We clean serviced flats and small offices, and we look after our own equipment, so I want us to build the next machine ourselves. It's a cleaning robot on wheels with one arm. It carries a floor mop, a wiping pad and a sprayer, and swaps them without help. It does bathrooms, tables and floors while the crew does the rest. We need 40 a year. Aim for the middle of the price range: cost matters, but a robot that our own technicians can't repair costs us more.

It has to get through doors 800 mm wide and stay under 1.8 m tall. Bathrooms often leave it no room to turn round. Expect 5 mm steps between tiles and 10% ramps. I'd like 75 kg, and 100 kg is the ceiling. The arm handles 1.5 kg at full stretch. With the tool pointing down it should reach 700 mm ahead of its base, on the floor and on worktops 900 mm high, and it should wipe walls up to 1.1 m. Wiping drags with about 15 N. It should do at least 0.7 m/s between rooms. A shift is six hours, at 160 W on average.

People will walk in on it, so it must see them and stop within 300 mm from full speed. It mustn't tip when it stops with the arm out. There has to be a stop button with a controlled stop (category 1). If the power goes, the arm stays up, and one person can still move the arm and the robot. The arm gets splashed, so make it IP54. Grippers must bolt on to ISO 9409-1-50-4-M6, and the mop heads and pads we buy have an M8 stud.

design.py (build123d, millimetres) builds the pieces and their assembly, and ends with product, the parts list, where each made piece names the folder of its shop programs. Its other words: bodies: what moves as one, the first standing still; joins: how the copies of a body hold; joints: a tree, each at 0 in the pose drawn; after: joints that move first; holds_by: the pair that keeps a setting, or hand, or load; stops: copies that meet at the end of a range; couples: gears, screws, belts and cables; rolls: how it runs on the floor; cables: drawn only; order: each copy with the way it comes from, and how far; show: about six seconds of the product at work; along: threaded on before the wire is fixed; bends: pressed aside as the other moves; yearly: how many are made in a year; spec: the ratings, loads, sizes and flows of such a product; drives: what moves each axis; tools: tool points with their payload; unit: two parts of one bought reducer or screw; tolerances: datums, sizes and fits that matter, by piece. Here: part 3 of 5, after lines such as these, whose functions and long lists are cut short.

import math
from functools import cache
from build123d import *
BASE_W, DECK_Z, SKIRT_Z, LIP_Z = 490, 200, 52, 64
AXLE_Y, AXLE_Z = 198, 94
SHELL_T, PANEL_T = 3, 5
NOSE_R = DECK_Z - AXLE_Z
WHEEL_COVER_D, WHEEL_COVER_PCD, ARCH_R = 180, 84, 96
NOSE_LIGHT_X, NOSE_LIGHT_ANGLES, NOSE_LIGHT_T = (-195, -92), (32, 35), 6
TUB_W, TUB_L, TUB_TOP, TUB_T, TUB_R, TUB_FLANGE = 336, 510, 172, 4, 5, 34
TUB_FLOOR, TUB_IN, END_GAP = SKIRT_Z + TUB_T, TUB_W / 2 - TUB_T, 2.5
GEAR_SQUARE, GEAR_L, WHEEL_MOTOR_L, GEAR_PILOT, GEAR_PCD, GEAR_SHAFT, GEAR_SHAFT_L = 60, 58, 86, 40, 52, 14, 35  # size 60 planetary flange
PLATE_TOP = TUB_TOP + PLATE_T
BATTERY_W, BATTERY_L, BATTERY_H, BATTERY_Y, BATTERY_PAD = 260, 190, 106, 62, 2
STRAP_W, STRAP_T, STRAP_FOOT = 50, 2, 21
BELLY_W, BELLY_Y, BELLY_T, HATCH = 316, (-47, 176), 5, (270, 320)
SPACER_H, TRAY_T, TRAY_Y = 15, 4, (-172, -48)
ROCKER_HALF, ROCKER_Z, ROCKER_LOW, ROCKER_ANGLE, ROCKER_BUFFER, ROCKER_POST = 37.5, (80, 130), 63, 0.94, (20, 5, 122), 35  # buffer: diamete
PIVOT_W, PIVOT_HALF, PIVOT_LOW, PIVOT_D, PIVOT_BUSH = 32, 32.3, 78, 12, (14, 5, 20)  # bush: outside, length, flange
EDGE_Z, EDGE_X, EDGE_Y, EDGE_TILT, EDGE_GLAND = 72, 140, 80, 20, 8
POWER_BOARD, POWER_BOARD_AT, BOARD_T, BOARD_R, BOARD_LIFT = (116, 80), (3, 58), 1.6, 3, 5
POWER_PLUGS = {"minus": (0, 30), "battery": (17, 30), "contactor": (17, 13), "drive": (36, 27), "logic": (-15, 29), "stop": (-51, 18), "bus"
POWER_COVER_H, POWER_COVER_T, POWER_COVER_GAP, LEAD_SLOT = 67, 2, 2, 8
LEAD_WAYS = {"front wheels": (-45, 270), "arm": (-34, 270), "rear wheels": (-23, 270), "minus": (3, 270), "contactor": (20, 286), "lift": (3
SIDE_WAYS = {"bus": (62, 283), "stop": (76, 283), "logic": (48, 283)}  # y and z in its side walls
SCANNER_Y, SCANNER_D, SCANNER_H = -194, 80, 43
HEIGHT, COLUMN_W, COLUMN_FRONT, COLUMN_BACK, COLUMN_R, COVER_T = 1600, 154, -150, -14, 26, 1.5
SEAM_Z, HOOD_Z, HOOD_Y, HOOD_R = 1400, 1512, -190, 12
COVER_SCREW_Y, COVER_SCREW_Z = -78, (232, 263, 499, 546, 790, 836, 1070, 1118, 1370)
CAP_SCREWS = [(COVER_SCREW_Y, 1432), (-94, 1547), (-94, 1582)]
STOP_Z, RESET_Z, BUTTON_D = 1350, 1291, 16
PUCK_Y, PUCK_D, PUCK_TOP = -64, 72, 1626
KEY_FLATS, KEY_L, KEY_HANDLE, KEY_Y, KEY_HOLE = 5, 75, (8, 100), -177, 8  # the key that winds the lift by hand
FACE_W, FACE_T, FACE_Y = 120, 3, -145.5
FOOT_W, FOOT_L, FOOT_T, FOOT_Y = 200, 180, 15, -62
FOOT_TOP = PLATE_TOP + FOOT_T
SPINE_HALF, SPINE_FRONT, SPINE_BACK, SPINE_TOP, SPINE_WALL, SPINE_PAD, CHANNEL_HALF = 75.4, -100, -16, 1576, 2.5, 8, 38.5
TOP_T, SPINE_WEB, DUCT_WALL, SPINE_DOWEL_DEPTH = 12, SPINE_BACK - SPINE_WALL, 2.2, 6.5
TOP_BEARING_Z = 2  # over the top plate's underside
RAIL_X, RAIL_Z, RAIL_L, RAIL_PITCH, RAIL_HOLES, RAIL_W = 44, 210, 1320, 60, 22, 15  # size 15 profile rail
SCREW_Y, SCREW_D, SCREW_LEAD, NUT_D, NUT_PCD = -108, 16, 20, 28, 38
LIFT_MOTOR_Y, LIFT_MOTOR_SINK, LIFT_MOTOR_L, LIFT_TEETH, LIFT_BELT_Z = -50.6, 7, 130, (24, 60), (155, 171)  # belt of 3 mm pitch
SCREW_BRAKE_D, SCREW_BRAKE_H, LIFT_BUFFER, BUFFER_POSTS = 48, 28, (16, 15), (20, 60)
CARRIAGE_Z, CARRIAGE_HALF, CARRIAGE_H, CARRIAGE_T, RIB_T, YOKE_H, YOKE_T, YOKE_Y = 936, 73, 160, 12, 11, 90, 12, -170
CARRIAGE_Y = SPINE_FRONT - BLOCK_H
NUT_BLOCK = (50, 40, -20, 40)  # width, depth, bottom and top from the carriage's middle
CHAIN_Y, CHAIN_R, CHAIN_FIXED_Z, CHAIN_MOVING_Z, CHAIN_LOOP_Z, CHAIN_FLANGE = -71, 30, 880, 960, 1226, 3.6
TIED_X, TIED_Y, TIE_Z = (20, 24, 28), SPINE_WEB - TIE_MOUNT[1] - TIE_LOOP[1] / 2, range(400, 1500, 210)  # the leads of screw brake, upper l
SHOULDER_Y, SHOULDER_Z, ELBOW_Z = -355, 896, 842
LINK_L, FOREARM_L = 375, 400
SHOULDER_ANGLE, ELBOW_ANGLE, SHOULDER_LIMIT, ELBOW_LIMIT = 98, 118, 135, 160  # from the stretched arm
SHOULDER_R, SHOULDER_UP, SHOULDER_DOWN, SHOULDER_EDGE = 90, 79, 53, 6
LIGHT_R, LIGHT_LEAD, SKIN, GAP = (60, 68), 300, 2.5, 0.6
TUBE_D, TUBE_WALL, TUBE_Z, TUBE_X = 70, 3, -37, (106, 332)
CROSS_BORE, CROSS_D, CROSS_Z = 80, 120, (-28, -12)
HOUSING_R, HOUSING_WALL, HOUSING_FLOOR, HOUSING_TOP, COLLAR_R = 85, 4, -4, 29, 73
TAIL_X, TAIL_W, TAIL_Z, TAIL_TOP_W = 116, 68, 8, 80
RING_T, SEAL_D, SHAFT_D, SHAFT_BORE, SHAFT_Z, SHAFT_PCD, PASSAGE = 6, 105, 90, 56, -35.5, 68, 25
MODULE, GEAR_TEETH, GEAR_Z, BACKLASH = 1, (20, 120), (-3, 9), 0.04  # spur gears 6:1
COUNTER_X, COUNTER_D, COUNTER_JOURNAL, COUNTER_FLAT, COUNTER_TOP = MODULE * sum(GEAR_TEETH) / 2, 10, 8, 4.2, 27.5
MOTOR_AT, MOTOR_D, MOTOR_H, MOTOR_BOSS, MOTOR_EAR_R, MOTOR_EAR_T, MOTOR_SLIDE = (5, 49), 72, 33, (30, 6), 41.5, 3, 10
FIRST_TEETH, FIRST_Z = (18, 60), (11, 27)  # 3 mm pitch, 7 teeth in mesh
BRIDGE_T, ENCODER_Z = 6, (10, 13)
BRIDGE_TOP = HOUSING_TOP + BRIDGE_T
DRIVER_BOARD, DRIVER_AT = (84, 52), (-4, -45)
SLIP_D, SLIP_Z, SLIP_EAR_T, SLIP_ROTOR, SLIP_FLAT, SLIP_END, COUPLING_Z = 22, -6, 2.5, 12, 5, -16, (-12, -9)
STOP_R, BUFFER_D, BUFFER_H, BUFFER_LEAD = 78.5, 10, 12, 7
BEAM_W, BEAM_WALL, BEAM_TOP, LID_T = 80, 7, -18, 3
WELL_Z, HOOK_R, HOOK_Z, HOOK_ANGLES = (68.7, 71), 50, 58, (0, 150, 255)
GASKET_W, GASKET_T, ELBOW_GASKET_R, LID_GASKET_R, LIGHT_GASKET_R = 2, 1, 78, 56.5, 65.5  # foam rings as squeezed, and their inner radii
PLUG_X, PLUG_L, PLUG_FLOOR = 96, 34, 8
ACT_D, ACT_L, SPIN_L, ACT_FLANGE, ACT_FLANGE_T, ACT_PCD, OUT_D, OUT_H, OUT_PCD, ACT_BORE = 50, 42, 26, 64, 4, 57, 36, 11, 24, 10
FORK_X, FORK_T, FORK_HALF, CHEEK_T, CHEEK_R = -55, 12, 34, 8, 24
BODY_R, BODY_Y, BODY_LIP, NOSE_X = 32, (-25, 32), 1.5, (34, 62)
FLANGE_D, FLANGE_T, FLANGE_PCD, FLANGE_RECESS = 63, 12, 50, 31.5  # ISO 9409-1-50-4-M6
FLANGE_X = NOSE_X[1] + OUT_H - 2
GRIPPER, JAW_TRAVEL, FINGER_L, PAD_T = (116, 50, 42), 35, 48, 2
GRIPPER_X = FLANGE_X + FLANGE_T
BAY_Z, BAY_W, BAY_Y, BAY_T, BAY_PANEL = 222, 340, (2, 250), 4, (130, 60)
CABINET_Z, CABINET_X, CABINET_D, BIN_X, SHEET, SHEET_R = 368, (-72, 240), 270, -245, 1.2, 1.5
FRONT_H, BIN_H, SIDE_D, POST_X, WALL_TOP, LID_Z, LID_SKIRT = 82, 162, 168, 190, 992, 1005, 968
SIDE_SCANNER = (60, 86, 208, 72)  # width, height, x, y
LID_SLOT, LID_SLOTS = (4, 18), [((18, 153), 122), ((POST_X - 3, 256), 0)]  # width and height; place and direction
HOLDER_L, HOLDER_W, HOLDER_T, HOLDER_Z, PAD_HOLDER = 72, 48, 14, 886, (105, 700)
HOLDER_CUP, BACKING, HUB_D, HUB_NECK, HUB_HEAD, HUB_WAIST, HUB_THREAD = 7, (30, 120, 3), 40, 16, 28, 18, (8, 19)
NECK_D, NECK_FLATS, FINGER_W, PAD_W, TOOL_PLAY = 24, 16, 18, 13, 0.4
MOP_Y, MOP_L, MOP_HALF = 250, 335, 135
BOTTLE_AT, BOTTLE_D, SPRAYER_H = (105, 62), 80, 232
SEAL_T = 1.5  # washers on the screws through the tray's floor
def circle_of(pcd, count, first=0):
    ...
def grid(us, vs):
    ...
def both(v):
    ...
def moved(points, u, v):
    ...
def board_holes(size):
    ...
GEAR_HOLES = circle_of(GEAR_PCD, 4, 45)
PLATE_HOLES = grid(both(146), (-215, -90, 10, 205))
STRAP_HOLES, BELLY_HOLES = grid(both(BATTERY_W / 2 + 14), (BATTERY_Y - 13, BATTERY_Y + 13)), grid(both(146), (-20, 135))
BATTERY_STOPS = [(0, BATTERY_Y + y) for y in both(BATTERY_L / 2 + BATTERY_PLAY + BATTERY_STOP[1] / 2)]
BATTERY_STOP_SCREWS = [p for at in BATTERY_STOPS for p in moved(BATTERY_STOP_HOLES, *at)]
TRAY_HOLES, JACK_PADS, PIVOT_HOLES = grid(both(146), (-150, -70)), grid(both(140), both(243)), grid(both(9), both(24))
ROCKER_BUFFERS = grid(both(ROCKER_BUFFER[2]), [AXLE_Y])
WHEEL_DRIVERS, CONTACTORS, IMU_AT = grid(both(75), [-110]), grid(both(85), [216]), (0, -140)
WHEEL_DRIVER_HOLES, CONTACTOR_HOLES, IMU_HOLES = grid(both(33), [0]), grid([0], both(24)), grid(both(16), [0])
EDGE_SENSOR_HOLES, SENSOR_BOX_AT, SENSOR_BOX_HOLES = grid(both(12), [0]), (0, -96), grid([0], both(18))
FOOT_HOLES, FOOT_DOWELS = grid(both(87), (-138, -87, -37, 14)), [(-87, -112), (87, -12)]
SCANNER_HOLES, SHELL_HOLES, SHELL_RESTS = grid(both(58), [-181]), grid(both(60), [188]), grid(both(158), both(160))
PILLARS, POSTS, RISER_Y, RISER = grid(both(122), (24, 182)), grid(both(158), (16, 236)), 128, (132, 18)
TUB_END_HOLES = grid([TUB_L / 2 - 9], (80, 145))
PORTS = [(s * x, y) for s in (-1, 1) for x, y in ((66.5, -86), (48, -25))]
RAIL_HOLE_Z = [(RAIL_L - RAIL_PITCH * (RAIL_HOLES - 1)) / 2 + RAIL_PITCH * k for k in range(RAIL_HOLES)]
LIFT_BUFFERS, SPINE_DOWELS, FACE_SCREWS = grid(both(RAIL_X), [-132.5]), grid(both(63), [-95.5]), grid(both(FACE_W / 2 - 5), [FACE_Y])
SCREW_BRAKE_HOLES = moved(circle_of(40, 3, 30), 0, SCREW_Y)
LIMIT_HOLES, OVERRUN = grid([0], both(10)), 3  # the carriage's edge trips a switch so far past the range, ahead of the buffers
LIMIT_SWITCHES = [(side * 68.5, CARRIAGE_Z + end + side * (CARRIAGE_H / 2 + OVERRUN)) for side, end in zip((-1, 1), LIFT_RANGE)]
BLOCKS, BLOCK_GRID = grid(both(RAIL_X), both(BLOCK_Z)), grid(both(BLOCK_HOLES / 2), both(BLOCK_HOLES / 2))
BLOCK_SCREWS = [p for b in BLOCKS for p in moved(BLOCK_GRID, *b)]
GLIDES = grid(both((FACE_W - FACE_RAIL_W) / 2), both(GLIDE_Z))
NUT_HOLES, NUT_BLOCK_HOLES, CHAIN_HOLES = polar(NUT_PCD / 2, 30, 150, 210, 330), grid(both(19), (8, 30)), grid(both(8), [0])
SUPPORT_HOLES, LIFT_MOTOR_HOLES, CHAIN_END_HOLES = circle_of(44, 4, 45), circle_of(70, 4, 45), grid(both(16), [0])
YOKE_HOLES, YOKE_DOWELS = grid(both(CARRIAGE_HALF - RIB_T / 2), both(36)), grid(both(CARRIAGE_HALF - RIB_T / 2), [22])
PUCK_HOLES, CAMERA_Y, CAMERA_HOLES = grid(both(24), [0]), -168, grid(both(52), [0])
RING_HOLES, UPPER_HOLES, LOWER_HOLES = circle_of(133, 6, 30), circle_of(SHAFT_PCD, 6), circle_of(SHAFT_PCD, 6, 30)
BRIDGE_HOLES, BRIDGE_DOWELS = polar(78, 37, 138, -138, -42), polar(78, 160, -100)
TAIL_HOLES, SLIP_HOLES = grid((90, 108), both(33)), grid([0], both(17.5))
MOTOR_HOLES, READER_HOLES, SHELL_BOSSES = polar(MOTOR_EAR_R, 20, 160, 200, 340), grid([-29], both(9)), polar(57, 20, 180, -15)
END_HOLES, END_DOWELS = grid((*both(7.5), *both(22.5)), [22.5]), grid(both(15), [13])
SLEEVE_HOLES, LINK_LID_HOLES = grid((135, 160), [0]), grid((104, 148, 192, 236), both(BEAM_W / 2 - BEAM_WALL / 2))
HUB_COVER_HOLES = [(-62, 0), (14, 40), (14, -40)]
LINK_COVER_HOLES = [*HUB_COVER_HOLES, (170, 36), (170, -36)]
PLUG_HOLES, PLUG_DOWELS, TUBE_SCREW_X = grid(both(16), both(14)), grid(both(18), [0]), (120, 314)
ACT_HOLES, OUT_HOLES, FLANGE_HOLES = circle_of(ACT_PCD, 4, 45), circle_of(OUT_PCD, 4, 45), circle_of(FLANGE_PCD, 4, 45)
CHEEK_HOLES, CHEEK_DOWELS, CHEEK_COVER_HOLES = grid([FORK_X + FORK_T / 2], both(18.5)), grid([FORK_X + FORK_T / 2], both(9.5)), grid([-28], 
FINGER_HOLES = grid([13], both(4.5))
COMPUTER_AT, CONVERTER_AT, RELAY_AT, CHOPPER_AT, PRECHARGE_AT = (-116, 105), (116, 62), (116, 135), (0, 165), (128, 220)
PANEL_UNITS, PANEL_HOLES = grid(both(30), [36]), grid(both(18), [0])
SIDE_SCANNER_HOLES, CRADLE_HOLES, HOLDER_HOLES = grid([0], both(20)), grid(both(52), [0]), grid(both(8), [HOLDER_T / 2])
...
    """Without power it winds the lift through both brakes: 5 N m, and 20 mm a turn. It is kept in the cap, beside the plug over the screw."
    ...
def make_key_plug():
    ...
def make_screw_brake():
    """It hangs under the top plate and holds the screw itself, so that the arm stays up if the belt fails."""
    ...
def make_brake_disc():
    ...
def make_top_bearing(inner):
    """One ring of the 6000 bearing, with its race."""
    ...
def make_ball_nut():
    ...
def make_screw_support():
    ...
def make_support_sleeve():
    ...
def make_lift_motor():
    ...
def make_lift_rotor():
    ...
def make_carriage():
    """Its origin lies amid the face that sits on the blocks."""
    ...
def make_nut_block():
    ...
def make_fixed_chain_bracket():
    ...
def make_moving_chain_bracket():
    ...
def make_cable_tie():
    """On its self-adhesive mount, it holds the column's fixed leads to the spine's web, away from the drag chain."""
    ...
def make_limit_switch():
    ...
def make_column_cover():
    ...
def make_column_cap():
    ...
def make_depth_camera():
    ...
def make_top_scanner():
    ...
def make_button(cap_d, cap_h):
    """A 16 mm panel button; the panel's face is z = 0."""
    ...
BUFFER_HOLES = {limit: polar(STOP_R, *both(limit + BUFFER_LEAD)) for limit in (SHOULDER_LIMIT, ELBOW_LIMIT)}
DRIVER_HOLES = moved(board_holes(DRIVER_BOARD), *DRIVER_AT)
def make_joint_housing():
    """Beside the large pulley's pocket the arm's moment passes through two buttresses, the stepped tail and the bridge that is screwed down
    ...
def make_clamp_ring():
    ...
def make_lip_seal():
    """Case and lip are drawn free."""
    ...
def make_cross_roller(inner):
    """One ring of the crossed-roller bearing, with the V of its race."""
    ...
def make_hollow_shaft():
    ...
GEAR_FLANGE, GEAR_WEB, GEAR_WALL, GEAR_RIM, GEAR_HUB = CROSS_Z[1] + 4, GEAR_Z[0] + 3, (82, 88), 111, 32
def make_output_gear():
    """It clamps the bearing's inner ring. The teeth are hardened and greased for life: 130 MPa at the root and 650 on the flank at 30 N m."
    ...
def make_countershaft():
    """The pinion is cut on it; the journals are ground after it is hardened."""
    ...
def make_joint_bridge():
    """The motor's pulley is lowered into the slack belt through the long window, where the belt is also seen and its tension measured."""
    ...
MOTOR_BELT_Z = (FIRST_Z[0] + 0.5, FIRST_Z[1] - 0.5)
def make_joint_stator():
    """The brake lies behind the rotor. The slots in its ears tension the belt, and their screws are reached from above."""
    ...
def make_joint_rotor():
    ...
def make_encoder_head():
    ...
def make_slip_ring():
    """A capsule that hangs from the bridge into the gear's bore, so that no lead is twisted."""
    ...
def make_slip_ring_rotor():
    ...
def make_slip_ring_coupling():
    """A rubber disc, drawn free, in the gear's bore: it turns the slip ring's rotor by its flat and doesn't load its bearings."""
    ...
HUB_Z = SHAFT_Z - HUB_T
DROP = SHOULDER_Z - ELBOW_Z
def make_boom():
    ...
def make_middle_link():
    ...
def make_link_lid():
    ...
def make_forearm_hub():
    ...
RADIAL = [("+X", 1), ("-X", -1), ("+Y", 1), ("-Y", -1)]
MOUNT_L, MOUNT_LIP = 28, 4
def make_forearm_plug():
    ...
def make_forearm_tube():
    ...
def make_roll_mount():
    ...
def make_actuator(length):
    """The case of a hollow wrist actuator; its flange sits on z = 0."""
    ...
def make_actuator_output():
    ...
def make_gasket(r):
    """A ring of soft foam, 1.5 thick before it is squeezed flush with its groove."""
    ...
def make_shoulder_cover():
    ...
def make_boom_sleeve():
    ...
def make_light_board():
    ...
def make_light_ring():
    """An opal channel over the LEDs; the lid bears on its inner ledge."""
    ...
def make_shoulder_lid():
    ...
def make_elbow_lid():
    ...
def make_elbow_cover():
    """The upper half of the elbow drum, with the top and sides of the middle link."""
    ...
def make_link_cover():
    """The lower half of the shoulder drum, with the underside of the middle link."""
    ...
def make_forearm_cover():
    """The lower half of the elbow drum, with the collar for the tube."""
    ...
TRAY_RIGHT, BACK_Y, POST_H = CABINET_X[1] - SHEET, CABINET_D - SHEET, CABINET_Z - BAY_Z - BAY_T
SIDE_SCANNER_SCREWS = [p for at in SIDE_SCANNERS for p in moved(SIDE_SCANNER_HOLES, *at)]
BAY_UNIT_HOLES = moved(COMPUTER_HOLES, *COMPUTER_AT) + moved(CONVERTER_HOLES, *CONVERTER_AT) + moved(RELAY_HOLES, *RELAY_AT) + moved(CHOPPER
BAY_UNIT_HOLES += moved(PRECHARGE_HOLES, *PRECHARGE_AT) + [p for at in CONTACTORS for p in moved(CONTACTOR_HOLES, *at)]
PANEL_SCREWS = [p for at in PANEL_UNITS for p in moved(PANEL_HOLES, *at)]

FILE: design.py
TRAY_UNIT_HOLES = [p for at in WHEEL_DRIVERS for p in moved(WHEEL_DRIVER_HOLES, *at)] + moved(IMU_HOLES, *IMU_AT) + moved(SENSOR_BOX_HOLES, *SENSOR_BOX_AT)
POWER_BOARD_HOLES = moved(board_holes(POWER_BOARD), *POWER_BOARD_AT)
POWER_COVER_X, POWER_COVER_Y = [[middle + v for v in both(size / 2 + POWER_COVER_GAP + POWER_COVER_T)] for middle, size in zip(POWER_BOARD_AT, POWER_BOARD)]
POWER_COVER_HOLES = [(POWER_COVER_X[0] - 6, 26), (POWER_COVER_X[1] + 6, 92)]


def make_bay_plate():
    rear, half = BAY_Y[1], BAY_PANEL[0] / 2
    with BuildPart() as plate:
        block(*both(BAY_W / 2), *BAY_Y, 0, BAY_T, r=6)
        block(*both(half + 5), rear - 14, rear, 0, BAY_T, CUT)
        prism(bent([(rear - 20, 0), (rear, 0), (rear, BAY_PANEL[1])], BAY_T, TUB_R), "X", *both(half))
        hole(CLEAR[6], "+Z", BAY_T, PILLARS + POSTS, BAY_T)
        prism(riser_slot(0), "Z", 0, BAY_T, CUT)
        for (x, y), width, depth in ((COMPUTER_AT, 62, 100), (CONVERTER_AT, 58, 34), (RELAY_AT, 58, 50), ((0, 208), 104, 28)):  # air reaches the units from below
            block(x - width / 2, x + width / 2, y - depth / 2, y + depth / 2, 0, BAY_T, CUT, 8)
        hole(3, "+Z", BAY_T, BAY_UNIT_HOLES + POWER_BOARD_HOLES + POWER_COVER_HOLES, BAY_T)
        hole(24, "+Y", rear, PANEL_UNITS, BAY_T)
        hole(3, "+Y", rear, PANEL_SCREWS, BAY_T)
    return plate.part


def make_power_cover():
    """A hood over studs and fuses: its roof sheds drips, a wall parts plus from minus, and it lifts off its leads, whose slots no finger enters."""
    (left, right), (front, rear), t = POWER_COVER_X, POWER_COVER_Y, POWER_COVER_T
    between = POWER_BOARD_AT[0] + (POWER_PLUGS["minus"][0] + POWER_PLUGS["battery"][0]) / 2
    with BuildPart() as cover:
        block(left, right, front, rear, 0, POWER_COVER_H, r=5)
        fillet(cover.edges().group_by(Axis.Z)[-1], 3)
        for x, y in POWER_COVER_HOLES:
            block(x - 7, x + 7, y - 6, y + 6, 0, 3, r=1)
        block(left + t, right - t, front + t, rear - t, 0, POWER_COVER_H - t, CUT, 5 - t)
        block(between - t / 2, between + t / 2, rear - 23, rear - 1, BOARD_LIFT + BOARD_T + 1, POWER_COVER_H - 1)
        for ways, axis, walls in ((LEAD_WAYS, "Y", [rear - t] * len(LEAD_WAYS)), (SIDE_WAYS, "X", [left, left, right - t])):
            for (u, z), wall in zip(ways.values(), walls):
                top, half = z - BAY_Z - BAY_T + LEAD_SLOT / 2 + 0.5, LEAD_SLOT / 2
                prism(outline((u - half, 0), (u + half, 0), (u + half, top, 3), (u - half, top, 3)), axis, wall, wall + t, CUT)
        hole(CLEAR[3], "+Z", 3, POWER_COVER_HOLES, 3)
    return cover.part


POST_D, POST_THREAD = 16, (6, 17)


def cabinet_post_profile():
    return [(0, 0), (POST_D - 1, 0), (POST_D, 0.5), (POST_D, POST_H - 0.5), (POST_D - 1, POST_H), (0, POST_H)]


def make_cabinet_post():
    size, depth = POST_THREAD
    with BuildPart() as post:
        turned(*cabinet_post_profile())
        tapped(size, "-Z", 0, CENTRE, depth)
        tapped(size, "+Z", POST_H, CENTRE, depth)
    return post.part


def make_panel_unit(knob):
    """The main switch or the charge socket; the panel's face is z = 0."""
    with BuildPart() as unit:
        rod(23.5, "Z", -32, 0)
        block(*both(23), *both(15), 0, 3, r=4)
        hole(CLEAR[3], "+Z", 3, PANEL_HOLES, 3)
        rod(24, "Z", 3, 8)
        if knob:
            block(*both(3), *both(11), 8, 20, r=2)
        else:
            hole(18, "+Z", 8, CENTRE, 14)
    return unit.part


def make_cabinet_tray():
    zone = SHEET + SHEET_R + 1
    with BuildPart() as tray:
        prism(bent([(0, BIN_H), (0, 0), (CABINET_D, 0), (CABINET_D, BIN_H)], SHEET, SHEET_R), "X", BIN_X + zone, TRAY_RIGHT - zone)
        prism(outline((CABINET_X[0] + 5, FRONT_H, 5), (TRAY_RIGHT, FRONT_H), (TRAY_RIGHT, BIN_H), (CABINET_X[0] + 5, BIN_H)), "Y", 0, CABINET_D, CUT)
        prism(bent([(BIN_X, BIN_H), (BIN_X, 0), (TRAY_RIGHT, 0), (TRAY_RIGHT, 30)], SHEET, SHEET_R), "Y", zone, CABINET_D - zone)
        block(FRONT_RIVET[0] - 7, TRAY_RIGHT - zone, 0, SHEET, FRONT_H, FRONT_RIVET[1] + 8)
        hole(CLEAR[6], "-Z", 0, POSTS, SHEET)
        hole(CLEAR[4], "-Z", 0, SIDE_SCANNER_SCREWS + moved(CRADLE_HOLES, *BOTTLE_AT), SHEET)
        hole(8, "-Z", 0, [(215, 245)], SHEET)  # drain, clear of the electronics
        hole(4.1, "+X", TRAY_RIGHT, SIDE_RIVETS, SHEET)
        hole(4.1, "+Y", CABINET_D, BACK_RIVETS, SHEET)
        hole(4.1, "-Y", 0, [*BIN_RIVETS, FRONT_RIVET], SHEET)
    return tray.part


def make_cabinet_side():
    x, top = CABINET_X[1], WALL_TOP - CABINET_Z
    with BuildPart() as side:
        prism(bent([(x - 20, -SHEET), (x, -SHEET), (x, CABINET_D)], SHEET, SHEET_R), "Z", 0, top)
        prism(outline((SIDE_D, top), (SIDE_D, 45, 5), (235, 90, 5), (CABINET_D, 90), (CABINET_D, top)), "X", TRAY_RIGHT, x, CUT)
        hole(4.1, "+X", x, SIDE_RIVETS, SHEET)
        hole(4.1, "-Y", -SHEET, [FRONT_RIVET], SHEET)
        hole(CLEAR[3], "+X", x, moved(LID_SIDE_HOLES, 0, -CABINET_Z), SHEET)
    return side.part


def make_cabinet_back():
    left = CABINET_X[0]
    with BuildPart() as back:
        prism(bent([(POST_X, 226), (POST_X, BACK_Y), (left, BACK_Y), (left, 2 * SHEET), (left - 24, 2 * SHEET)], SHEET, SHEET_R), "Z", 4, WALL_TOP - CABINET_Z)
        block(POST_X - 8, POST_X, 226, BACK_Y, LID_SKIRT - CABINET_Z, WALL_TOP - CABINET_Z, CUT)  # the top's skirt shows here
        prism(box_outline(35, 235, 30, BIN_H - 10, 20), "X", left, left + SHEET, CUT)  # window into the bin
        hole(4.1, "+Y", BACK_Y, BACK_RIVETS, SHEET)
        hole(4.1, "-Y", SHEET, BIN_RIVETS, SHEET)
        hole(CLEAR[3], "+Y", BACK_Y, moved(LID_BACK_HOLES, 0, -CABINET_Z), SHEET)
        hole(CLEAR[4], "+X", POST_X, moved(HOLDER_HOLES, MOP_Y - 4, HOLDER_Z - CABINET_Z), SHEET)
        hole(CLEAR[4], "-X", left, moved(HOLDER_HOLES, PAD_HOLDER[0], PAD_HOLDER[1] - CABINET_Z), SHEET)
    return back.part


def cabinet_plan(inset):
    """The top's outline, with the notch that the wrist comes down through."""
    left, right, front, rear = CABINET_X[0] - 2 + inset, CABINET_X[1] + 2 - inset, -3 + inset, CABINET_D + 1 - inset
    post = POST_X + 2 - inset
    return outline((right, front, 3), (right, 202, 6), (post, 218, 6), (post, rear, 4), (left, rear, 4), (left, front, 4), (0, front, 5), (0, 165, 45), (78, 150, 50), (200, front, 8))


def make_cabinet_top():
    rim, top = WALL_TOP - LID_SKIRT, LID_Z - LID_SKIRT
    side, rear = TRAY_RIGHT - 0.2, BACK_Y - SHEET - 0.2
    with BuildPart() as lid:
        prism(cabinet_plan(0), "Z", rim, top)
        prism(cabinet_plan(3.6), "Z", 0, rim)
        block(135, 197, CABINET_D - 15, 312, top - 5, top, r=12)
        with BuildSketch():
            add(cabinet_plan(3.6))
            offset(amount=-2.5)
        extrude(amount=top - 3, mode=CUT)
        block(side - 10, side, LID_SIDE_HOLES[0][0] - 8, LID_SIDE_HOLES[0][0] + 8, -30, rim)
        for x, _ in LID_BACK_HOLES:
            block(x - 7, x + 7, rear - 10, rear, 4, rim)
        for at, angle in LID_SLOTS:
            prism(Pos(at) * Rot(0, 0, angle) * box_outline(*both(9), *both(LID_SLOT[0] / 2)), "Z", 3, 3 + LID_SLOT[1], CUT)
        hole(2.3, "+X", side, moved(LID_SIDE_HOLES, 0, -LID_SKIRT), 10)
        hole(2.3, "+Y", rear, moved(LID_BACK_HOLES, 0, -LID_SKIRT), 10)
    return lid.part


def make_side_scanner():
    width, height = SIDE_SCANNER[:2]
    with BuildPart() as scanner:
        block(*both(width / 2), *both(width / 2), 32 - height, 0, r=6)
        turned((0, -height), (width - 12, -height, 4), (width - 4, 32 - height), (0, 32 - height))
        hole(4, "+Z", 0, SIDE_SCANNER_HOLES, 9)
    return scanner.part

def make_tool_holder():
    """A fork whose slot keys the tool's neck, with a cup that the tool must be lifted out of; it is screwed on by its end at x = 0."""
    tip, half = HOLDER_L + 27, (NECK_FLATS + TOOL_PLAY) / 2
    with BuildPart() as holder:
        prism(outline((0, -15), (30, -15, 9), (HOLDER_L - 22, -HOLDER_W / 2, 9), (tip, -HOLDER_W / 2, 8), (tip, HOLDER_W / 2, 8), (HOLDER_L - 22, HOLDER_W / 2, 9), (30, 15, 9), (0, 15)), "Z", 0, HOLDER_T)
        prism(outline((HOLDER_L - 15, -half, 5.5), (tip - 5, -half), (tip, -half - 3), (tip, half + 3), (tip - 5, half), (HOLDER_L - 15, half, 5.5)), "Z", 0, HOLDER_T, CUT)
        hole(HUB_D + 1, "+Z", HOLDER_T, [(HOLDER_L, 0)], HOLDER_CUP)
        tapped(4, "-X", 0, HOLDER_HOLES, 13)
    return holder.part


def make_holder_backing():
    """It spreads a holder's load over the thin wall."""
    width, height, t = BACKING
    with BuildPart() as plate:
        block(*both(width / 2), *both(height / 2), 0, t, r=4)
        hole(CLEAR[4], "+Z", t, HOLDER_HOLES, t)
    return plate.part


def tool_hub_profile():
    return [(0, -HUB_NECK), (NECK_D, -HUB_NECK), (NECK_D, 0), (HUB_D, 0), (HUB_D, HUB_HEAD - 2), (HUB_D - 4, HUB_HEAD), (0, HUB_HEAD)]


def make_tool_hub():
    """The fingers close into its two grooves, whose walls carry the spin and the wiping drag. The flats of its neck keep it square in the holder."""
    half = (FINGER_W + TOOL_PLAY) / 2
    with BuildPart() as hub:
        turned(*tool_hub_profile())
        for side in (-1, 1):
            floor, lip, mouth = side * HUB_WAIST / 2, side * 16, side * 22
            prism(outline((floor, -half, 2.7), (floor, half, 2.7), (lip, half), (mouth, half + 4), (mouth, -half - 4), (lip, -half)), "Z", -0.5, HUB_HEAD, CUT)
            block(*both(NECK_D), side * NECK_FLATS / 2, side * NECK_D, -HUB_NECK, 0, CUT)
        tapped(HUB_THREAD[0], "-Z", -HUB_NECK, CENTRE, HUB_THREAD[1])
    return hub.part


def make_strip_mop():
    """Two tiers of cloth strips under a cap with an M8 stud; they fall outward, clear of the cabinet."""
    with BuildPart() as mop:  # the inner strips are one mass
        rod(8, "Z", 0, 16)
        core = [(0, 0, 17, 24), (-26, 8, 27, 64), (-80, 17, 35, 90), (-170, 23, 38, 106), (35 - MOP_L, 24, 38, MOP_HALF - 22)]
        levels = []
        for z, x, a, b in core:
            with BuildSketch(Plane.XY.offset(z), mode=Mode.PRIVATE) as level:
                with Locations((x, 0)):
                    Ellipse(a, b)
            levels.append(level.sketch)
        loft(levels, ruled=True)
        strips = []
        for k in range(26):
            turn = math.radians(-128 + 256 * k / 25)
            stand, length = (5, MOP_L - 9 * (k * 5 % 4)) if k % 2 else (11, 195 + 14 * (k * 3 % 5))
            rows = [(-12, 2, 12, 22), *[(z, x, a + stand * min(1, -z / 90), b + stand * min(2, -z / 70)) for z, x, a, b in core[1:-1] if -z < length - 20], (-length, 24, 37 + stand, 104 + length / 16 + 1.6 * stand)]
            cuts = []
            for z, x, a, b in rows:
                normal = math.degrees(math.atan2(a * math.sin(turn), b * math.cos(turn)))
                half = min(11, 3 - z / 12)
                cuts.append(Pos(x + a * math.cos(turn), b * math.sin(turn), z) * Rot(0, 0, normal + 14 * (k % 3 - 1)) * box_outline(-4, 0, *both(half)))
            strips.append(loft(cuts, ruled=True, mode=Mode.PRIVATE))
        add(strips)
        block(-80, CABINET_X[1] + 1.5 - POST_X - HOLDER_L, *both(200), -MOP_L - 10, -5, CUT)
    return mop.part


def make_wiping_pad():
    with BuildPart() as pad:
        turned((0, 16), (8, 16), (8, 0), (30, 0), (30, -10), (110, -16, 3), (110, -34, 6), (0, -34))
    return pad.part


def make_bottle_cradle():
    with BuildPart() as cradle:
        rod(BOTTLE_D + 7, "Z", 0, 50)
        block(*both(60), *both(9), 0, 4, r=8)
        rod(BOTTLE_D + 1.5, "Z", 4, 50, mode=CUT)
        hole(30, "+Z", 4, CENTRE, 4)
        hole(CLEAR[4], "+Z", 4, CRADLE_HOLES, 4)
    return cradle.part


def make_spray_bottle():
    """A tool like the mop: the gripper takes it by its hub, and the computer starts its pump by radio. It is filled and charged between shifts."""
    with BuildPart() as bottle:
        turned((0, 0), (BOTTLE_D, 0, 6), (BOTTLE_D, 125, 15), (28, 175), (28, 195), (0, 195))
        prism(outline((-46, 212, 2), (-26, 206), (-22, 195, 3), (26, 195, 3), (28, SPRAYER_H, 6), (-46, SPRAYER_H, 2)), "X", *both(16))  # pump head
        rod(10, "Y", -52, -46, [(0, SPRAYER_H - 10)])
        hole(1.5, "-Y", -52, [(0, SPRAYER_H - 10)], 4)
        rod(8, "Z", SPRAYER_H, SPRAYER_H + 16)
    return bottle.part


def make_canister():
    with BuildPart() as canister:
        block(*both(65), *both(60), 0, 135, r=15)
        rod(42, "Z", 135, 152, [(0, 28)])
    return canister.part


def on(frames, way, level, points):
    return [frame * place for frame in (frames if isinstance(frames, list) else [frames]) for place in spots(way, level, points)]


UPRIGHT, ALONG, FLIP = Plane.XZ.location, Plane.YZ.location, Rot(180, 0, 0)
WHEELS = [Plane((side * TUB_IN, y, AXLE_Z), x_dir=(0, 0, -1), z_dir=(side, 0, 0)).location for y in both(AXLE_Y) for side in (-1, 1)]
WHEEL_NAMES = ["front right wheel", "front left wheel", "rear right wheel", "rear left wheel"]
TUB_ENDS = [Rot(0, 0, a) * Pos(0, -TUB_L / 2 - END_GAP, 0) for a in (0, 180)]
WHEEL_OUT = BASE_W / 2 - PANEL_T - TUB_IN
ROCKER = Pos(0, AXLE_Y, AXLE_Z)
END_SENSORS = [end * Pos(x, -STRAP_T, EDGE_Z) * UPRIGHT for end in TUB_ENDS for x in both(EDGE_X)]
SIDE_SENSORS = [Rot(0, 0, a) * Pos(x, -TUB_W / 2, EDGE_Z) * UPRIGHT for a in (-90, 90) for x in both(EDGE_Y)]
NOSE_LIGHT = Pos(0, -AXLE_Y, AXLE_Z) * Rot(sum(NOSE_LIGHT_ANGLES) / 2, 0, 0) * Pos(0, 0, NOSE_R - NOSE_LIGHT_T)
SCREW, LIFT_MOTOR = Pos(0, SCREW_Y, FOOT_TOP), Pos(0, LIFT_MOTOR_Y, FOOT_TOP - LIFT_MOTOR_SINK)
CARRIAGE, NUT = Pos(0, CARRIAGE_Y, CARRIAGE_Z), Pos(0, SCREW_Y, CARRIAGE_Z)
SHOULDER = Pos(0, SHOULDER_Y, SHOULDER_Z) * Rot(0, 0, 90)
LINK = SHOULDER * Rot(0, 0, SHOULDER_ANGLE - 180)
ELBOW = LINK * Pos(LINK_L, 0, -DROP) * Rot(0, 0, 180)
FOREARM = ELBOW * Rot(0, 0, ELBOW_ANGLE - 180)
JOINTS, OUTPUTS = [SHOULDER, ELBOW], [LINK, FOREARM]
COUNTERS, MOTORS = [j * Pos(COUNTER_X, 0, 0) for j in JOINTS], [j * Pos(*MOTOR_AT, BRIDGE_TOP) for j in JOINTS]
PINIONS = [c * Rot(0, 0, 180 / GEAR_TEETH[0] - angle * GEAR_TEETH[1] / GEAR_TEETH[0]) for c, angle in zip(COUNTERS, (SHOULDER_ANGLE, ELBOW_ANGLE))]
LINK_PINS = pin_pair(JOINTS, "+X", TAIL_X - 8, END_DOWELS)
TUBE = FOREARM * Pos(0, 0, TUBE_Z) * ALONG
WRIST = FOREARM * Pos(FOREARM_L, 0, TUBE_Z)
ROLL, BEND, SPIN = TUBE * Pos(0, 0, TUBE_X[1] + MOUNT_LIP), WRIST * Pos(0, BODY_Y[0], 0) * UPRIGHT, WRIST * Pos(NOSE_X[1], 0, 0) * ALONG
CHEEKS = [WRIST * Pos(0, -FORK_HALF, 0) * UPRIGHT, WRIST * FLIP * Pos(0, -FORK_HALF, 0) * UPRIGHT]
FLANGE, HAND = WRIST * Pos(FLANGE_X, 0, 0) * ALONG, WRIST * Pos(GRIPPER_X, 0, 0) * ALONG
JAWS = [HAND * Rot(0, 0, a) * Pos(PAD_T + JAW_TRAVEL / 2, 0, 0) for a in (0, 180)]
FINGER_Z = GRIPPER[2] + 1
CABINET = Pos(0, 0, CABINET_Z)
HOLDERS = [Pos(POST_X, MOP_Y - 4, HOLDER_Z), Pos(CABINET_X[0] + SHEET, *PAD_HOLDER)]
SPRAYER = Pos(*BOTTLE_AT, CABINET_Z + SHEET + 4)
TOOLS = [*[h * Pos(HOLDER_L, 0, HOLDER_T - HOLDER_CUP) for h in HOLDERS], SPRAYER * Pos(0, 0, SPRAYER_H + HUB_NECK) * Rot(0, 0, 90)]
SCREW_PULLEY_Z = (LIFT_BELT_Z[0] - FOOT_TOP, LIFT_BELT_Z[1] - FOOT_TOP)
MOTOR_PULLEY_Z = (SCREW_PULLEY_Z[0] + LIFT_MOTOR_SINK, SCREW_PULLEY_Z[1] + LIFT_MOTOR_SINK)
PULLEY_ENDS = on(SCREW, "-Z", SCREW_PULLEY_Z[0], CENTRE) + on(LIFT_MOTOR, "-Z", MOTOR_PULLEY_Z[0] - 1, CENTRE)
FACE_RAILS = [Pos(x, y, FOOT_TOP + FACE_L * (x < 0)) * Rot(0, 180 * (x < 0), 0) for x, y in FACE_SCREWS]
BAY_TOP = BAY_Z + BAY_T


def sides(level, points):
    return spots("-X", -level, points) + spots("+X", level, points)


def radial(z):
    return [p for way, side in RADIAL for p in on(TUBE, way, side * TUBE_D / 2, [(0, z)])]


# Machine screws in the wheels, the lift and the arm, and the studs of the tools, are set with medium thread locker.
# The wheel covers' screws have a dry nylon patch instead, since liquid locker cracks ABS.
SCREWS = {
    "Gearmotor screw": ("ISO4762 M5x12", on(WHEELS, "+Z", TUB_T, GEAR_HOLES)),
    "Axle screw": ("ISO4762 M5x12", on(WHEELS, "+Z", GEAR_SHAFT_L + 2.5, CENTRE)),
    "Wheel cover screw": ("ISO7380 M5x12", on(WHEELS, "+Z", WHEEL_OUT + PANEL_T, circle_of(WHEEL_COVER_PCD, 6, 30))),
    "Edge sensor screw": ("ISO4762 M3x8", on(END_SENSORS, "-Z", -STRAP_T, EDGE_SENSOR_HOLES) + on(SIDE_SENSORS, "-Z", -TUB_T, EDGE_SENSOR_HOLES)),
    "Tub end screw": ("ISO7380 M4x8", sides(TUB_W / 2 + 0.2 + STRAP_T, [(side * y, z) for y, z in TUB_END_HOLES for side in (-1, 1)])),
    "Tray screw": ("ISO7380 M5x12", spots("-Z", SKIRT_Z - TRAY_T, TRAY_HOLES)),
    "Unit screw": ("ISO4762 M3x8", spots("+Z", SKIRT_Z + 3, TRAY_UNIT_HOLES)),
    "Power board screw": ("ISO7380 M3x5", spots("+Z", BAY_TOP + BOARD_LIFT + BOARD_T, POWER_BOARD_HOLES)),
    "Strap screw": ("ISO7380 M4x8", spots("+Z", SKIRT_Z + STRAP_T, STRAP_HOLES)),
    "Battery stop screw": ("ISO7380 M4x12", spots("-Z", SKIRT_Z - BELLY_T, BATTERY_STOP_SCREWS)),
    "Belly screw": ("ISO7380 M5x12", spots("-Z", SKIRT_Z - BELLY_T, BELLY_HOLES)),
    "Deck screw": ("ISO4762 M5x20", spots("+Z", PLATE_TOP, PLATE_HOLES)),
    "Pivot screw": ("ISO4762 M6x20", spots("+Z", PLATE_TOP, moved(PIVOT_HOLES, 0, AXLE_Y))),
    "Pivot set screw": ("ISO4026 M6x10", on(ROCKER, "-Z", -PIVOT_D / 2 - 10, CENTRE)),
    "Foot screw": ("ISO4762 M8x16", spots("+Z", FOOT_TOP - 8.2, FOOT_HOLES)),
    "Spine screw": ("ISO4762 M8x25", spots("-Z", PLATE_TOP + 8.2, PORTS)),
    "Top screw": ("ISO4762 M8x25", spots("+Z", SPINE_TOP + TOP_T, PORTS)),
    "Rail screw": ("ISO4762 M4x16", spots("-Y", SPINE_FRONT - RAIL_W + 6, moved(grid(both(RAIL_X), RAIL_HOLE_Z), 0, RAIL_Z))),
    "Limit switch screw": ("ISO4762 M3x10", [p for at in LIMIT_SWITCHES for p in spots("-Y", SPINE_FRONT - 4, moved(LIMIT_HOLES, *at))]),
    "Lift motor screw": ("ISO4762 M5x16", on(LIFT_MOTOR, "-Z", LIFT_MOTOR_SINK - FOOT_T, LIFT_MOTOR_HOLES)),
    "Support screw": ("ISO4762 M4x20", on(SCREW, "+Z", 10, SUPPORT_HOLES)),
    "Pulley end screw": ("ISO4762 M4x10", on(PULLEY_ENDS, "+Z", 1.5, CENTRE)),
    "Screw brake screw": ("ISO4762 M3x35", spots("-Z", SPINE_TOP - SCREW_BRAKE_H, SCREW_BRAKE_HOLES)),
    "Face screw": ("ISO4762 M4x35", spots("-Z", PLATE_TOP, FACE_SCREWS)),
    "Face guide screw": ("ISO4762 M4x20", spots("+Z", SPINE_TOP + TOP_T, FACE_SCREWS)),
    "Block screw": ("ISO4762 M4x12", on(CARRIAGE, "-Y", 4.4 - CARRIAGE_T, BLOCK_SCREWS)),
    "Nut screw": ("ISO4762 M5x20", on(NUT, "-Z", NUT_BLOCK[2] - 10, NUT_HOLES)),
    "Nut block screw": ("ISO4762 M5x16", on(CARRIAGE, "-Y", 5.5 - CARRIAGE_T, NUT_BLOCK_HOLES)),
    "Chain screw": ("ISO7380 M3x6", spots("-Y", SPINE_WEB - CHAIN_FLANGE, moved(CHAIN_HOLES, -14, CHAIN_FIXED_Z + 12))),
    "Chain end screw": ("ISO7380 M3x6", spots("+Y", SCREW_Y + NUT_BLOCK[1] / 2 + 2, moved(CHAIN_END_HOLES, 0, CHAIN_MOVING_Z + 12))),
    "Puck screw": ("ISO4762 M4x20", spots("-Z", SPINE_TOP, moved(PUCK_HOLES, 0, PUCK_Y))),
    "Shell screw": ("ISO7380 M4x8", spots("+Z", DECK_Z, SHELL_HOLES)),
    "Scanner screw": ("ISO4762 M4x12", spots("+Z", DECK_Z + 4, SCANNER_HOLES)),
    "Column screw": ("ISO7380 M4x8", sides(COLUMN_W / 2, grid([COVER_SCREW_Y], COVER_SCREW_Z))),
    "Cap screw": ("ISO7380 M4x8", sides(COLUMN_W / 2, CAP_SCREWS)),
    "Camera screw": ("TAPPING 2.9x9.5", spots("-Z", HOOD_Z - 3, moved(CAMERA_HOLES, 0, CAMERA_Y))),
    "Yoke screw": ("ISO4762 M5x25", spots("-Y", YOKE_Y - YOKE_T, moved(YOKE_HOLES, 0, CARRIAGE_Z))),
    "Boom screw": ("ISO4762 M6x35", on(SHOULDER, "+X", TAIL_X + 25, END_HOLES)),
    "Sleeve screw": ("ISO4762 M3x8", on(SHOULDER, "-Z", GAP + 3.5, SLEEVE_HOLES)),
    "Ring screw": ("ISO7380 M4x30", on(JOINTS, "+Z", HOUSING_FLOOR, RING_HOLES)),
    "Gear screw": ("ISO4762 M5x16", on(OUTPUTS, "+Z", GEAR_FLANGE, UPPER_HOLES)),
    "Counter pulley set screw": ("ISO4026 M3x4", on(PINIONS, "+X", COUNTER_FLAT + 4, [(0, sum(FIRST_Z) / 2)])),
    "Motor screw": ("ISO4762 M4x8", on(MOTORS, "+Z", MOTOR_EAR_T, MOTOR_HOLES)),
    "Encoder screw": ("ISO4762 M3x10", on(JOINTS, "+Z", BRIDGE_TOP, READER_HOLES)),
    "Bridge screw": ("ISO4762 M4x16", on(JOINTS, "+Z", BRIDGE_TOP, BRIDGE_HOLES)),
    "Tail screw": ("ISO4762 M4x14", on(JOINTS, "+Z", BRIDGE_TOP, TAIL_HOLES)),
    "Slip ring screw": ("ISO4762 M3x8", on(JOINTS, "-Z", HOUSING_TOP - SLIP_EAR_T, SLIP_HOLES)),
    "Driver screw": ("ISO7380 M3x5", on(JOINTS, "+Z", BRIDGE_TOP + BOARD_LIFT + BOARD_T, DRIVER_HOLES)),
    "Drum screw": ("ISO4762 M3x8", on(JOINTS, "+Z", BRIDGE_TOP + 3, SHELL_BOSSES)),
    "Hub screw": ("ISO4762 M5x20", on(OUTPUTS, "-Z", HUB_Z + 5.2, LOWER_HOLES)),
    "Link screw": ("ISO4762 M6x20", on(ELBOW, "+X", TAIL_X + 10, END_HOLES)),
    "Link lid screw": ("ISO4762 M3x8", on(LINK, "+Z", BEAM_TOP + LID_T, LINK_LID_HOLES)),
    "Link cover screw": ("ISO7380 M3x8", on(LINK, "-Z", 1.2 - SHOULDER_DOWN, LINK_COVER_HOLES)),
    "Forearm cover screw": ("ISO4762 M3x8", on(FOREARM, "-Z", HUB_Z - 2.5, HUB_COVER_HOLES)),
    "Plug screw": ("ISO4762 M6x20", on(TUBE, "+Z", PLUG_X + PLUG_FLOOR, PLUG_HOLES)),
    "Tube screw": ("ISO10642 M4x8", radial(TUBE_SCREW_X[0])),
    "Mount screw": ("ISO10642 M4x8", radial(TUBE_SCREW_X[1])),
    "Actuator screw": ("ISO4762 M3x10", on([ROLL, BEND, SPIN], "+Z", ACT_FLANGE_T, ACT_HOLES)),
    "Fork screw": ("ISO4762 M3x12", on(WRIST, "+X", FORK_X + FORK_T - 4, OUT_HOLES)),
    "Bend screw": ("ISO4762 M3x12", on(CHEEKS[0], "+Z", CHEEK_T, OUT_HOLES)),
    "Cheek screw": ("ISO4762 M4x16", on(CHEEKS, "+Z", CHEEK_T, CHEEK_HOLES)),
    "Wrist cover screw": ("ISO4762 M3x8", on(CHEEKS, "+Z", CHEEK_T + 2.5, CHEEK_COVER_HOLES)),
    "Flange screw": ("ISO4762 M3x10", on(FLANGE, "+Z", FLANGE_T - 6, OUT_HOLES)),
    "Gripper screw": ("ISO4762 M6x20", on(HAND, "+Z", 10, FLANGE_HOLES)),
    "Finger screw": ("ISO4762 M3x10", on(JAWS, "+Z", FINGER_Z + 5, FINGER_HOLES)),
    "Pillar screw": ("ISO4762 M6x16", spots("+Z", BAY_TOP, PILLARS)),
    "Post screw": ("ISO4762 M6x16", spots("-Z", BAY_Z, POSTS)),
    "Bay screw": ("ISO4762 M3x8", spots("+Z", BAY_TOP + 3, BAY_UNIT_HOLES)),
    "Power cover screw": ("ISO4762 M3x8", spots("+Z", BAY_TOP + 3, POWER_COVER_HOLES)),
    "Panel screw": ("ISO4762 M3x8", spots("+Y", BAY_Y[1] + 3, moved(PANEL_SCREWS, 0, BAY_Z))),
    "Cabinet screw": ("ISO4762 M6x16", on(CABINET, "+Z", SHEET + SEAL_T, POSTS)),
    "Side scanner screw": ("ISO7380 M4x10", on(CABINET, "+Z", SHEET + SEAL_T, SIDE_SCANNER_SCREWS)),
    "Cradle screw": ("ISO4762 M4x16", on(CABINET, "-Z", -SEAL_T, moved(CRADLE_HOLES, *BOTTLE_AT))),
    "Holder screw": ("ISO4762 M4x16", on(HOLDERS, "-X", -SHEET - BACKING[2], HOLDER_HOLES)),
    "Cabinet top screw": ("TAPPING 2.9x9.5", spots("+X", CABINET_X[1], LID_SIDE_HOLES) + spots("+Y", BACK_Y, LID_BACK_HOLES)),
}
RIVETS = on(CABINET, "+X", CABINET_X[1], SIDE_RIVETS) + on(CABINET, "+Y", CABINET_D, BACK_RIVETS) + on(CABINET, "-Y", 0, BIN_RIVETS) + on(CABINET, "-Y", -SHEET, [FRONT_RIVET])


def screws(name):
    return [place * make_screw(SCREWS[name][0]) for place in SCREWS[name][1]]


def put(places, piece):
    return [place * piece for place in places]


def units(points, z, length, width, height, holes, feet):
    return put(spots("+Z", z, points), make_unit(length, width, height, tuple(holes), 3, feet))


if __name__ == "__main__":
    assembly = Compound(children=[
        Pos(0, 0, SKIRT_Z) * make_chassis_tub(),  # Chassis tub-1
        *put(spots("-Z", TUB_TOP - TUB_T, PLATE_HOLES) + spots("+Z", TUB_FLOOR, TRAY_HOLES + BELLY_HOLES), make_clinch_nut()),  # Clinch nut
        *put(TUB_ENDS, make_tub_end()),  # Tub end
        *put(spots("-Z", SKIRT_Z, JACK_PADS), make_buffer(4, 5, 20)),  # Jack pad
        ROCKER * make_axle_beam(),  # Axle beam-1
        *put([ROCKER * Rot(0, 0, a) * Pos(TUB_IN, 0, 0) * ALONG for a in (180, 0)], make_axle_end()),  # Axle end
        ROCKER * make_axle_pivot(),  # Axle pivot-1
        *put(on(ROCKER, "-Y", TUB_T - ROCKER_HALF, CENTRE) + on(ROCKER, "+Y", ROCKER_HALF - TUB_T, CENTRE), make_pivot_bush()),  # Pivot bush
        *put(on(ROCKER, "+Y", -40, CENTRE), make_dowel(PIVOT_D, 80)),  # Pivot pin
        *put(spots("-Z", TUB_TOP, ROCKER_BUFFERS), make_spacer(6, 13, ROCKER_POST, 10, 12)),  # Axle buffer post
        *put(spots("-Z", TUB_TOP - ROCKER_POST, ROCKER_BUFFERS), make_buffer(6, ROCKER_BUFFER[1], ROCKER_BUFFER[0], 10)),  # Axle buffer
        *put(WHEELS, make_wheel_gearmotor()),  # Wheel gearmotor
        *put(WHEELS, make_wheel_shaft()),  # Wheel shaft
        *put(WHEELS[::3], make_mecanum_wheel(1)),  # Mecanum wheel A
        *put(WHEELS[1:3], make_mecanum_wheel(-1)),  # Mecanum wheel B
        *put(on(WHEELS, "+Z", GEAR_SHAFT_L + 1, CENTRE), make_ring(5.3, 20, 1.5)),  # Axle washer
        *put([w * Pos(0, 0, WHEEL_OUT) for w in WHEELS], make_wheel_cover()),  # Wheel cover
        *put(END_SENSORS + SIDE_SENSORS, make_edge_sensor()),  # Floor edge sensor
        Pos(0, 0, SKIRT_Z) * make_belly_plate(),  # Belly plate-1
        Pos(0, 0, SKIRT_Z - TRAY_T) * make_electronics_tray(),  # Electronics tray-1
        *units(WHEEL_DRIVERS, SKIRT_Z, 56, 56, 24, WHEEL_DRIVER_HOLES, (74, 56)),  # Wheel driver
        *units([IMU_AT], SKIRT_Z, 24, 26, 12, IMU_HOLES, (40, 26)),  # Inertial sensor
        *units([SENSOR_BOX_AT], SKIRT_Z, 68, 24, 18, SENSOR_BOX_HOLES, (20, 46)),  # Sensor box
        *put(spots("+Z", SKIRT_Z, BATTERY_STOPS), make_battery_stop()),  # Battery stop
        Pos(0, BATTERY_Y, SKIRT_Z) * make_battery(),  # Battery-1
        Pos(0, BATTERY_Y, SKIRT_Z) * make_battery_strap(),  # Battery strap-1
        Pos(0, BATTERY_Y, SKIRT_Z) * make_battery_pad(),  # Battery pad-1
        Pos(0, 0, TUB_TOP) * make_deck_plate(),  # Deck plate-1
        *put(spots("+Z", TUB_TOP + 1, FOOT_DOWELS), make_dowel(8, 20)),  # Foot dowel
        *put(spots("+Z", PLATE_TOP, SCANNER_HOLES + SHELL_HOLES), make_spacer(4, 7, SPACER_H, 6, 11)),  # Shell spacer
        *put(spots("+Z", PLATE_TOP, SHELL_RESTS), make_buffer(4, SPACER_H)),  # Shell rest
        *put(spots("+Z", PLATE_TOP, PILLARS), make_spacer(6, 10, BAY_Z - PLATE_TOP, 10, 15)),  # Bay pillar
        Pos(0, 0, AXLE_Z) * make_base_shell(),  # Base shell-1
        *put([Pos(x, 0, AXLE_Z) * ALONG for x in (-BASE_W / 2, BASE_W / 2 - PANEL_T)], make_side_panel()),  # Side panel
        Pos(0, 0, AXLE_Z) * make_nose_light(),  # Nose light-1
        Pos(0, SCANNER_Y, DECK_Z) * make_front_scanner(),  # Front laser scanner-1
        Pos(0, 0, PLATE_TOP) * make_foot_plate(),  # Foot plate-1
        Pos(0, 0, FOOT_TOP) * make_column_spine(),  # Column spine-1
        Pos(0, 0, SPINE_TOP) * make_top_plate(),  # Top plate-1
        *put([Pos(x, SPINE_FRONT, RAIL_Z) for x in both(RAIL_X)], make_rail()),  # Profile rail
        *put([Pos(x, SPINE_FRONT, CARRIAGE_Z + z) for x, z in BLOCKS], make_rail_block()),  # Rail block
        *put(spots("+Z", FOOT_TOP, LIFT_BUFFERS), make_spacer(6, 13, BUFFER_POSTS[0], 10, 12)),  # Lower buffer post
        *put(spots("-Z", SPINE_TOP, LIFT_BUFFERS), make_spacer(6, 13, BUFFER_POSTS[1], 10, 12)),  # Upper buffer post
        *put(spots("+Z", FOOT_TOP + BUFFER_POSTS[0], LIFT_BUFFERS) + spots("-Z", SPINE_TOP - BUFFER_POSTS[1], LIFT_BUFFERS), make_buffer(6, LIFT_BUFFER[1], LIFT_BUFFER[0], 10)),  # Lift buffer
        *put(spots("-Z", FOOT_TOP + 10, SPINE_DOWELS) + spots("+Z", SPINE_TOP - 10, SPINE_DOWELS), make_dowel(5, 16)),  # Spine dowel
        *put([Pos(x, SPINE_FRONT, z) for x, z in LIMIT_SWITCHES], make_limit_switch()),  # Limit switch
        *put([Pos(TIED_X[1], SPINE_WEB, z) for z in TIE_Z], make_cable_tie()),  # Cable tie
        LIFT_MOTOR * make_lift_motor(),  # Lift motor-1
        LIFT_MOTOR * make_lift_rotor(),  # Lift rotor-1
        LIFT_MOTOR * make_pulley(LIFT_TEETH[0], 3, 11, *MOTOR_PULLEY_Z, hub=(20, MOTOR_PULLEY_Z[1], MOTOR_COLLAR), flanged=True, key=(4, 7.3)),  # Lift motor pulley-1

        SCREW * make_pulley(LIFT_TEETH[1], 3, 10, *SCREW_PULLEY_Z, key=(3, 6.4)),  # Lift screw pulley-1
        SCREW * make_pulley_key(),  # Pulley key-1
        *put(PULLEY_ENDS, make_ring(4.3, 18, 1.5)),  # Pulley washer
        SCREW * make_belt(3, SCREW_PULLEY_Z[0] + 0.5, SCREW_PULLEY_Z[1] - 0.5, ((0, 0), LIFT_TEETH[1]), ((0, LIFT_MOTOR_Y - SCREW_Y), LIFT_TEETH[0])),  # Lift belt-1
        SCREW * make_screw_support(),  # Screw support-1
        SCREW * make_support_sleeve(),  # Support inner rings-1
        SCREW * Pos(0, 0, SCREW_THREAD[1] - 6) * make_nut(12, 18, 6),  # Screw locknut-1
        SCREW * make_ball_screw(),  # Ball screw-1
        NUT * Pos(0, 0, NUT_BLOCK[2]) * make_ball_nut(),  # Ball nut-1
        Pos(0, SCREW_Y, SPINE_TOP + TOP_BEARING_Z) * make_top_bearing(True),  # Top bearing inner-1
        Pos(0, SCREW_Y, SPINE_TOP + TOP_BEARING_Z) * make_top_bearing(False),  # Top bearing outer-1
        Pos(0, SCREW_Y, SPINE_TOP) * make_screw_brake(),  # Screw brake-1
        Pos(0, SCREW_Y, SPINE_TOP) * make_brake_disc(),  # Screw brake disc-1
        NUT * make_nut_block(),  # Nut block-1
        CARRIAGE * make_carriage(),  # Carriage-1
        *put(on(CARRIAGE, "-Y", -CARRIAGE_T, GLIDES), make_glide()),  # Face glide
        Pos(0, CHAIN_Y, CHAIN_FIXED_Z) * make_fixed_chain_bracket(),  # Drag chain fixed end-1
        Pos(0, CHAIN_Y, CHAIN_MOVING_Z) * make_moving_chain_bracket(),  # Drag chain moving end-1
        Pos(0, FACE_Y + FACE_T / 2, FOOT_TOP) * UPRIGHT * make_dark_face(),  # Dark face-1
        *put(FACE_RAILS, make_face_rail()),  # Face rail
        *put([Pos(0, FACE_Y, FOOT_TOP) * Rot(0, 0, a) for a in (180, 0)], make_brush_strip()),  # Brush strip
        Pos(0, PUCK_Y, SPINE_TOP + TOP_T) * make_top_scanner(),  # Top laser scanner-1
        Pos(0, 0, DECK_Z + 0.5) * make_column_cover(),  # Column cover-1
        *put(spots("+Y", COLUMN_BACK, [(0, STOP_Z)]), make_button(32, 28)),  # Emergency stop button
        *put(spots("+Y", COLUMN_BACK, [(0, RESET_Z)]), make_button(20, 8)),  # Reset button
        *put(spots("-Y", COLUMN_BACK - COVER_T, grid([0], (STOP_Z, RESET_Z))), make_nut(BUTTON_D, 19, 3)),  # Button nut
        Pos(0, 0, SEAM_Z) * make_column_cap(),  # Column cap-1
        Pos(0, SCREW_Y, HEIGHT) * make_key_plug(),  # Key plug-1
        Pos(0, KEY_Y, HEIGHT - KEY_HANDLE[0] / 2) * make_lift_key(),  # Lift key-1
        Pos(0, CAMERA_Y, HOOD_Z) * make_depth_camera(),  # Depth camera-1
        SHOULDER * make_boom(),  # Boom-1
        *put(spots("-Y", YOKE_Y + 8, moved(YOKE_DOWELS, 0, CARRIAGE_Z)), make_dowel(5, 16)),  # Yoke dowel
        SHOULDER * make_boom_sleeve(),  # Boom sleeve-1
        *put(JOINTS, make_joint_housing()),  # Joint housing
        *put(LINK_PINS[0], make_dowel(5, 16)),  # Link dowel
        *put(LINK_PINS[1], make_diamond_pin()),  # Link diamond pin
        *put(JOINTS, make_cross_roller(False)),  # Joint bearing outer
        *put(OUTPUTS, make_cross_roller(True)),  # Joint bearing inner
        *put([j * Pos(0, 0, CROSS_Z[0] - RING_T) for j in JOINTS], make_clamp_ring()),  # Clamp ring
        *put([j * Pos(0, 0, CROSS_Z[0] - RING_T) for j in JOINTS], make_lip_seal()),  # Lip seal
        *put(OUTPUTS, make_hollow_shaft()),  # Hollow shaft
        *put(OUTPUTS, make_output_gear()),  # Output gear
        *put(on(OUTPUTS, "+Z", ENCODER_Z[0], CENTRE), make_ring(30, 39, 3)),  # Encoder ring
        *put(JOINTS, make_encoder_head()),  # Encoder head
        *put(JOINTS, make_slip_ring()),  # Slip ring
        *put(OUTPUTS, make_slip_ring_rotor()),  # Slip ring rotor
        *put([j * Pos(0, 0, COUPLING_Z[0]) for j in OUTPUTS], make_slip_ring_coupling()),  # Slip ring coupling
        *put(PINIONS, make_countershaft()),  # Countershaft
        *put([c * Pos(0, 0, z) for c in COUNTERS for z in (HOUSING_FLOOR - 6, COUNTER_TOP)], make_ring(8, 11.5, 6)),  # Counter bearing inner
        *put([c * Pos(0, 0, z) for c in COUNTERS for z in (HOUSING_FLOOR - 6, COUNTER_TOP)], make_ring(11.55, 19, 6)),  # Counter bearing outer
        *put(PINIONS, make_pulley(FIRST_TEETH[1], 3, COUNTER_D + 0.04, *FIRST_Z, sum(FIRST_Z) / 2)),  # Counter pulley
        *put(JOINTS, make_belt(3, *MOTOR_BELT_Z, ((COUNTER_X, 0), FIRST_TEETH[1]), (MOTOR_AT, FIRST_TEETH[0]))),  # Motor belt
        *put(JOINTS, make_joint_bridge()),  # Joint bridge
        *put(on(JOINTS, "+Z", HOUSING_TOP - 10, BRIDGE_DOWELS), make_dowel(5, 16)),  # Bridge dowel
        *put(MOTORS, make_joint_stator()),  # Joint motor stator
        *put(MOTORS, make_joint_rotor()),  # Joint motor rotor
        *put(MOTORS, make_pulley(FIRST_TEETH[0], 3, 8.04, FIRST_Z[0] - BRIDGE_TOP, FIRST_Z[1] - BRIDGE_TOP, flat=3.52, flanged=True)),  # Motor pinion
        *put(on(JOINTS, "+Z", BRIDGE_TOP, DRIVER_HOLES), make_spacer(3, 5, BOARD_LIFT, 4, 4)),  # Driver spacer
        *put([j * Pos(*DRIVER_AT, BRIDGE_TOP + BOARD_LIFT) for j in JOINTS], make_joint_driver_board()),  # Joint driver board
        *put([p for j, limit in zip(JOINTS, BUFFER_HOLES) for p in on(j, "-Z", CROSS_Z[1], BUFFER_HOLES[limit])], make_buffer()),  # Joint buffer
        *put(on(OUTPUTS, "+Z", HUB_Z + 3, [(-STOP_R, 0)]), make_dowel(6, 32)),  # Stop pin
        SHOULDER * make_shoulder_cover(),  # Shoulder cover-1
        SHOULDER * Pos(0, 0, WELL_Z[1]) * make_light_board(),  # Light board-1
        SHOULDER * make_light_ring(),  # Light ring-1
        SHOULDER * make_shoulder_lid(),  # Shoulder lid-1
        SHOULDER * Pos(0, 0, WELL_Z[1] - GASKET_T) * make_gasket(LIGHT_GASKET_R),  # Light gasket-1
        SHOULDER * Pos(0, 0, SHOULDER_UP - SKIN) * make_gasket(LID_GASKET_R),  # Shoulder gasket-1
        LINK * make_middle_link(),  # Middle link-1
        LINK * Pos(0, 0, BEAM_TOP) * make_link_lid(),  # Link lid-1
        LINK * make_link_cover(),  # Link cover-1
        ELBOW * make_elbow_cover(),  # Elbow cover-1
        ELBOW * make_elbow_lid(),  # Elbow lid-1
        ELBOW * Pos(0, 0, WELL_Z[1]) * make_gasket(ELBOW_GASKET_R),  # Elbow gasket-1
        FOREARM * make_forearm_hub(),  # Forearm hub-1
        FOREARM * make_forearm_cover(),  # Forearm cover-1
        *put(on(TUBE, "+Z", PLUG_X - 8, PLUG_DOWELS), make_dowel(5, 16)),  # Plug dowel
        TUBE * Pos(0, 0, PLUG_X) * make_forearm_plug(),  # Forearm plug-1
        TUBE * Pos(0, 0, PLUG_X) * make_ring(17, 21.96, PLUG_FLOOR + 1),  # Plug bush-1
        TUBE * Pos(0, 0, TUBE_X[0]) * make_forearm_tube(),  # Forearm tube-1
        TUBE * Pos(0, 0, TUBE_X[1]) * make_roll_mount(),  # Roll mount-1
        *put([ROLL, BEND], make_actuator(ACT_L)),  # Wrist actuator
        *put([ROLL, BEND], make_actuator_output()),  # Wrist actuator output
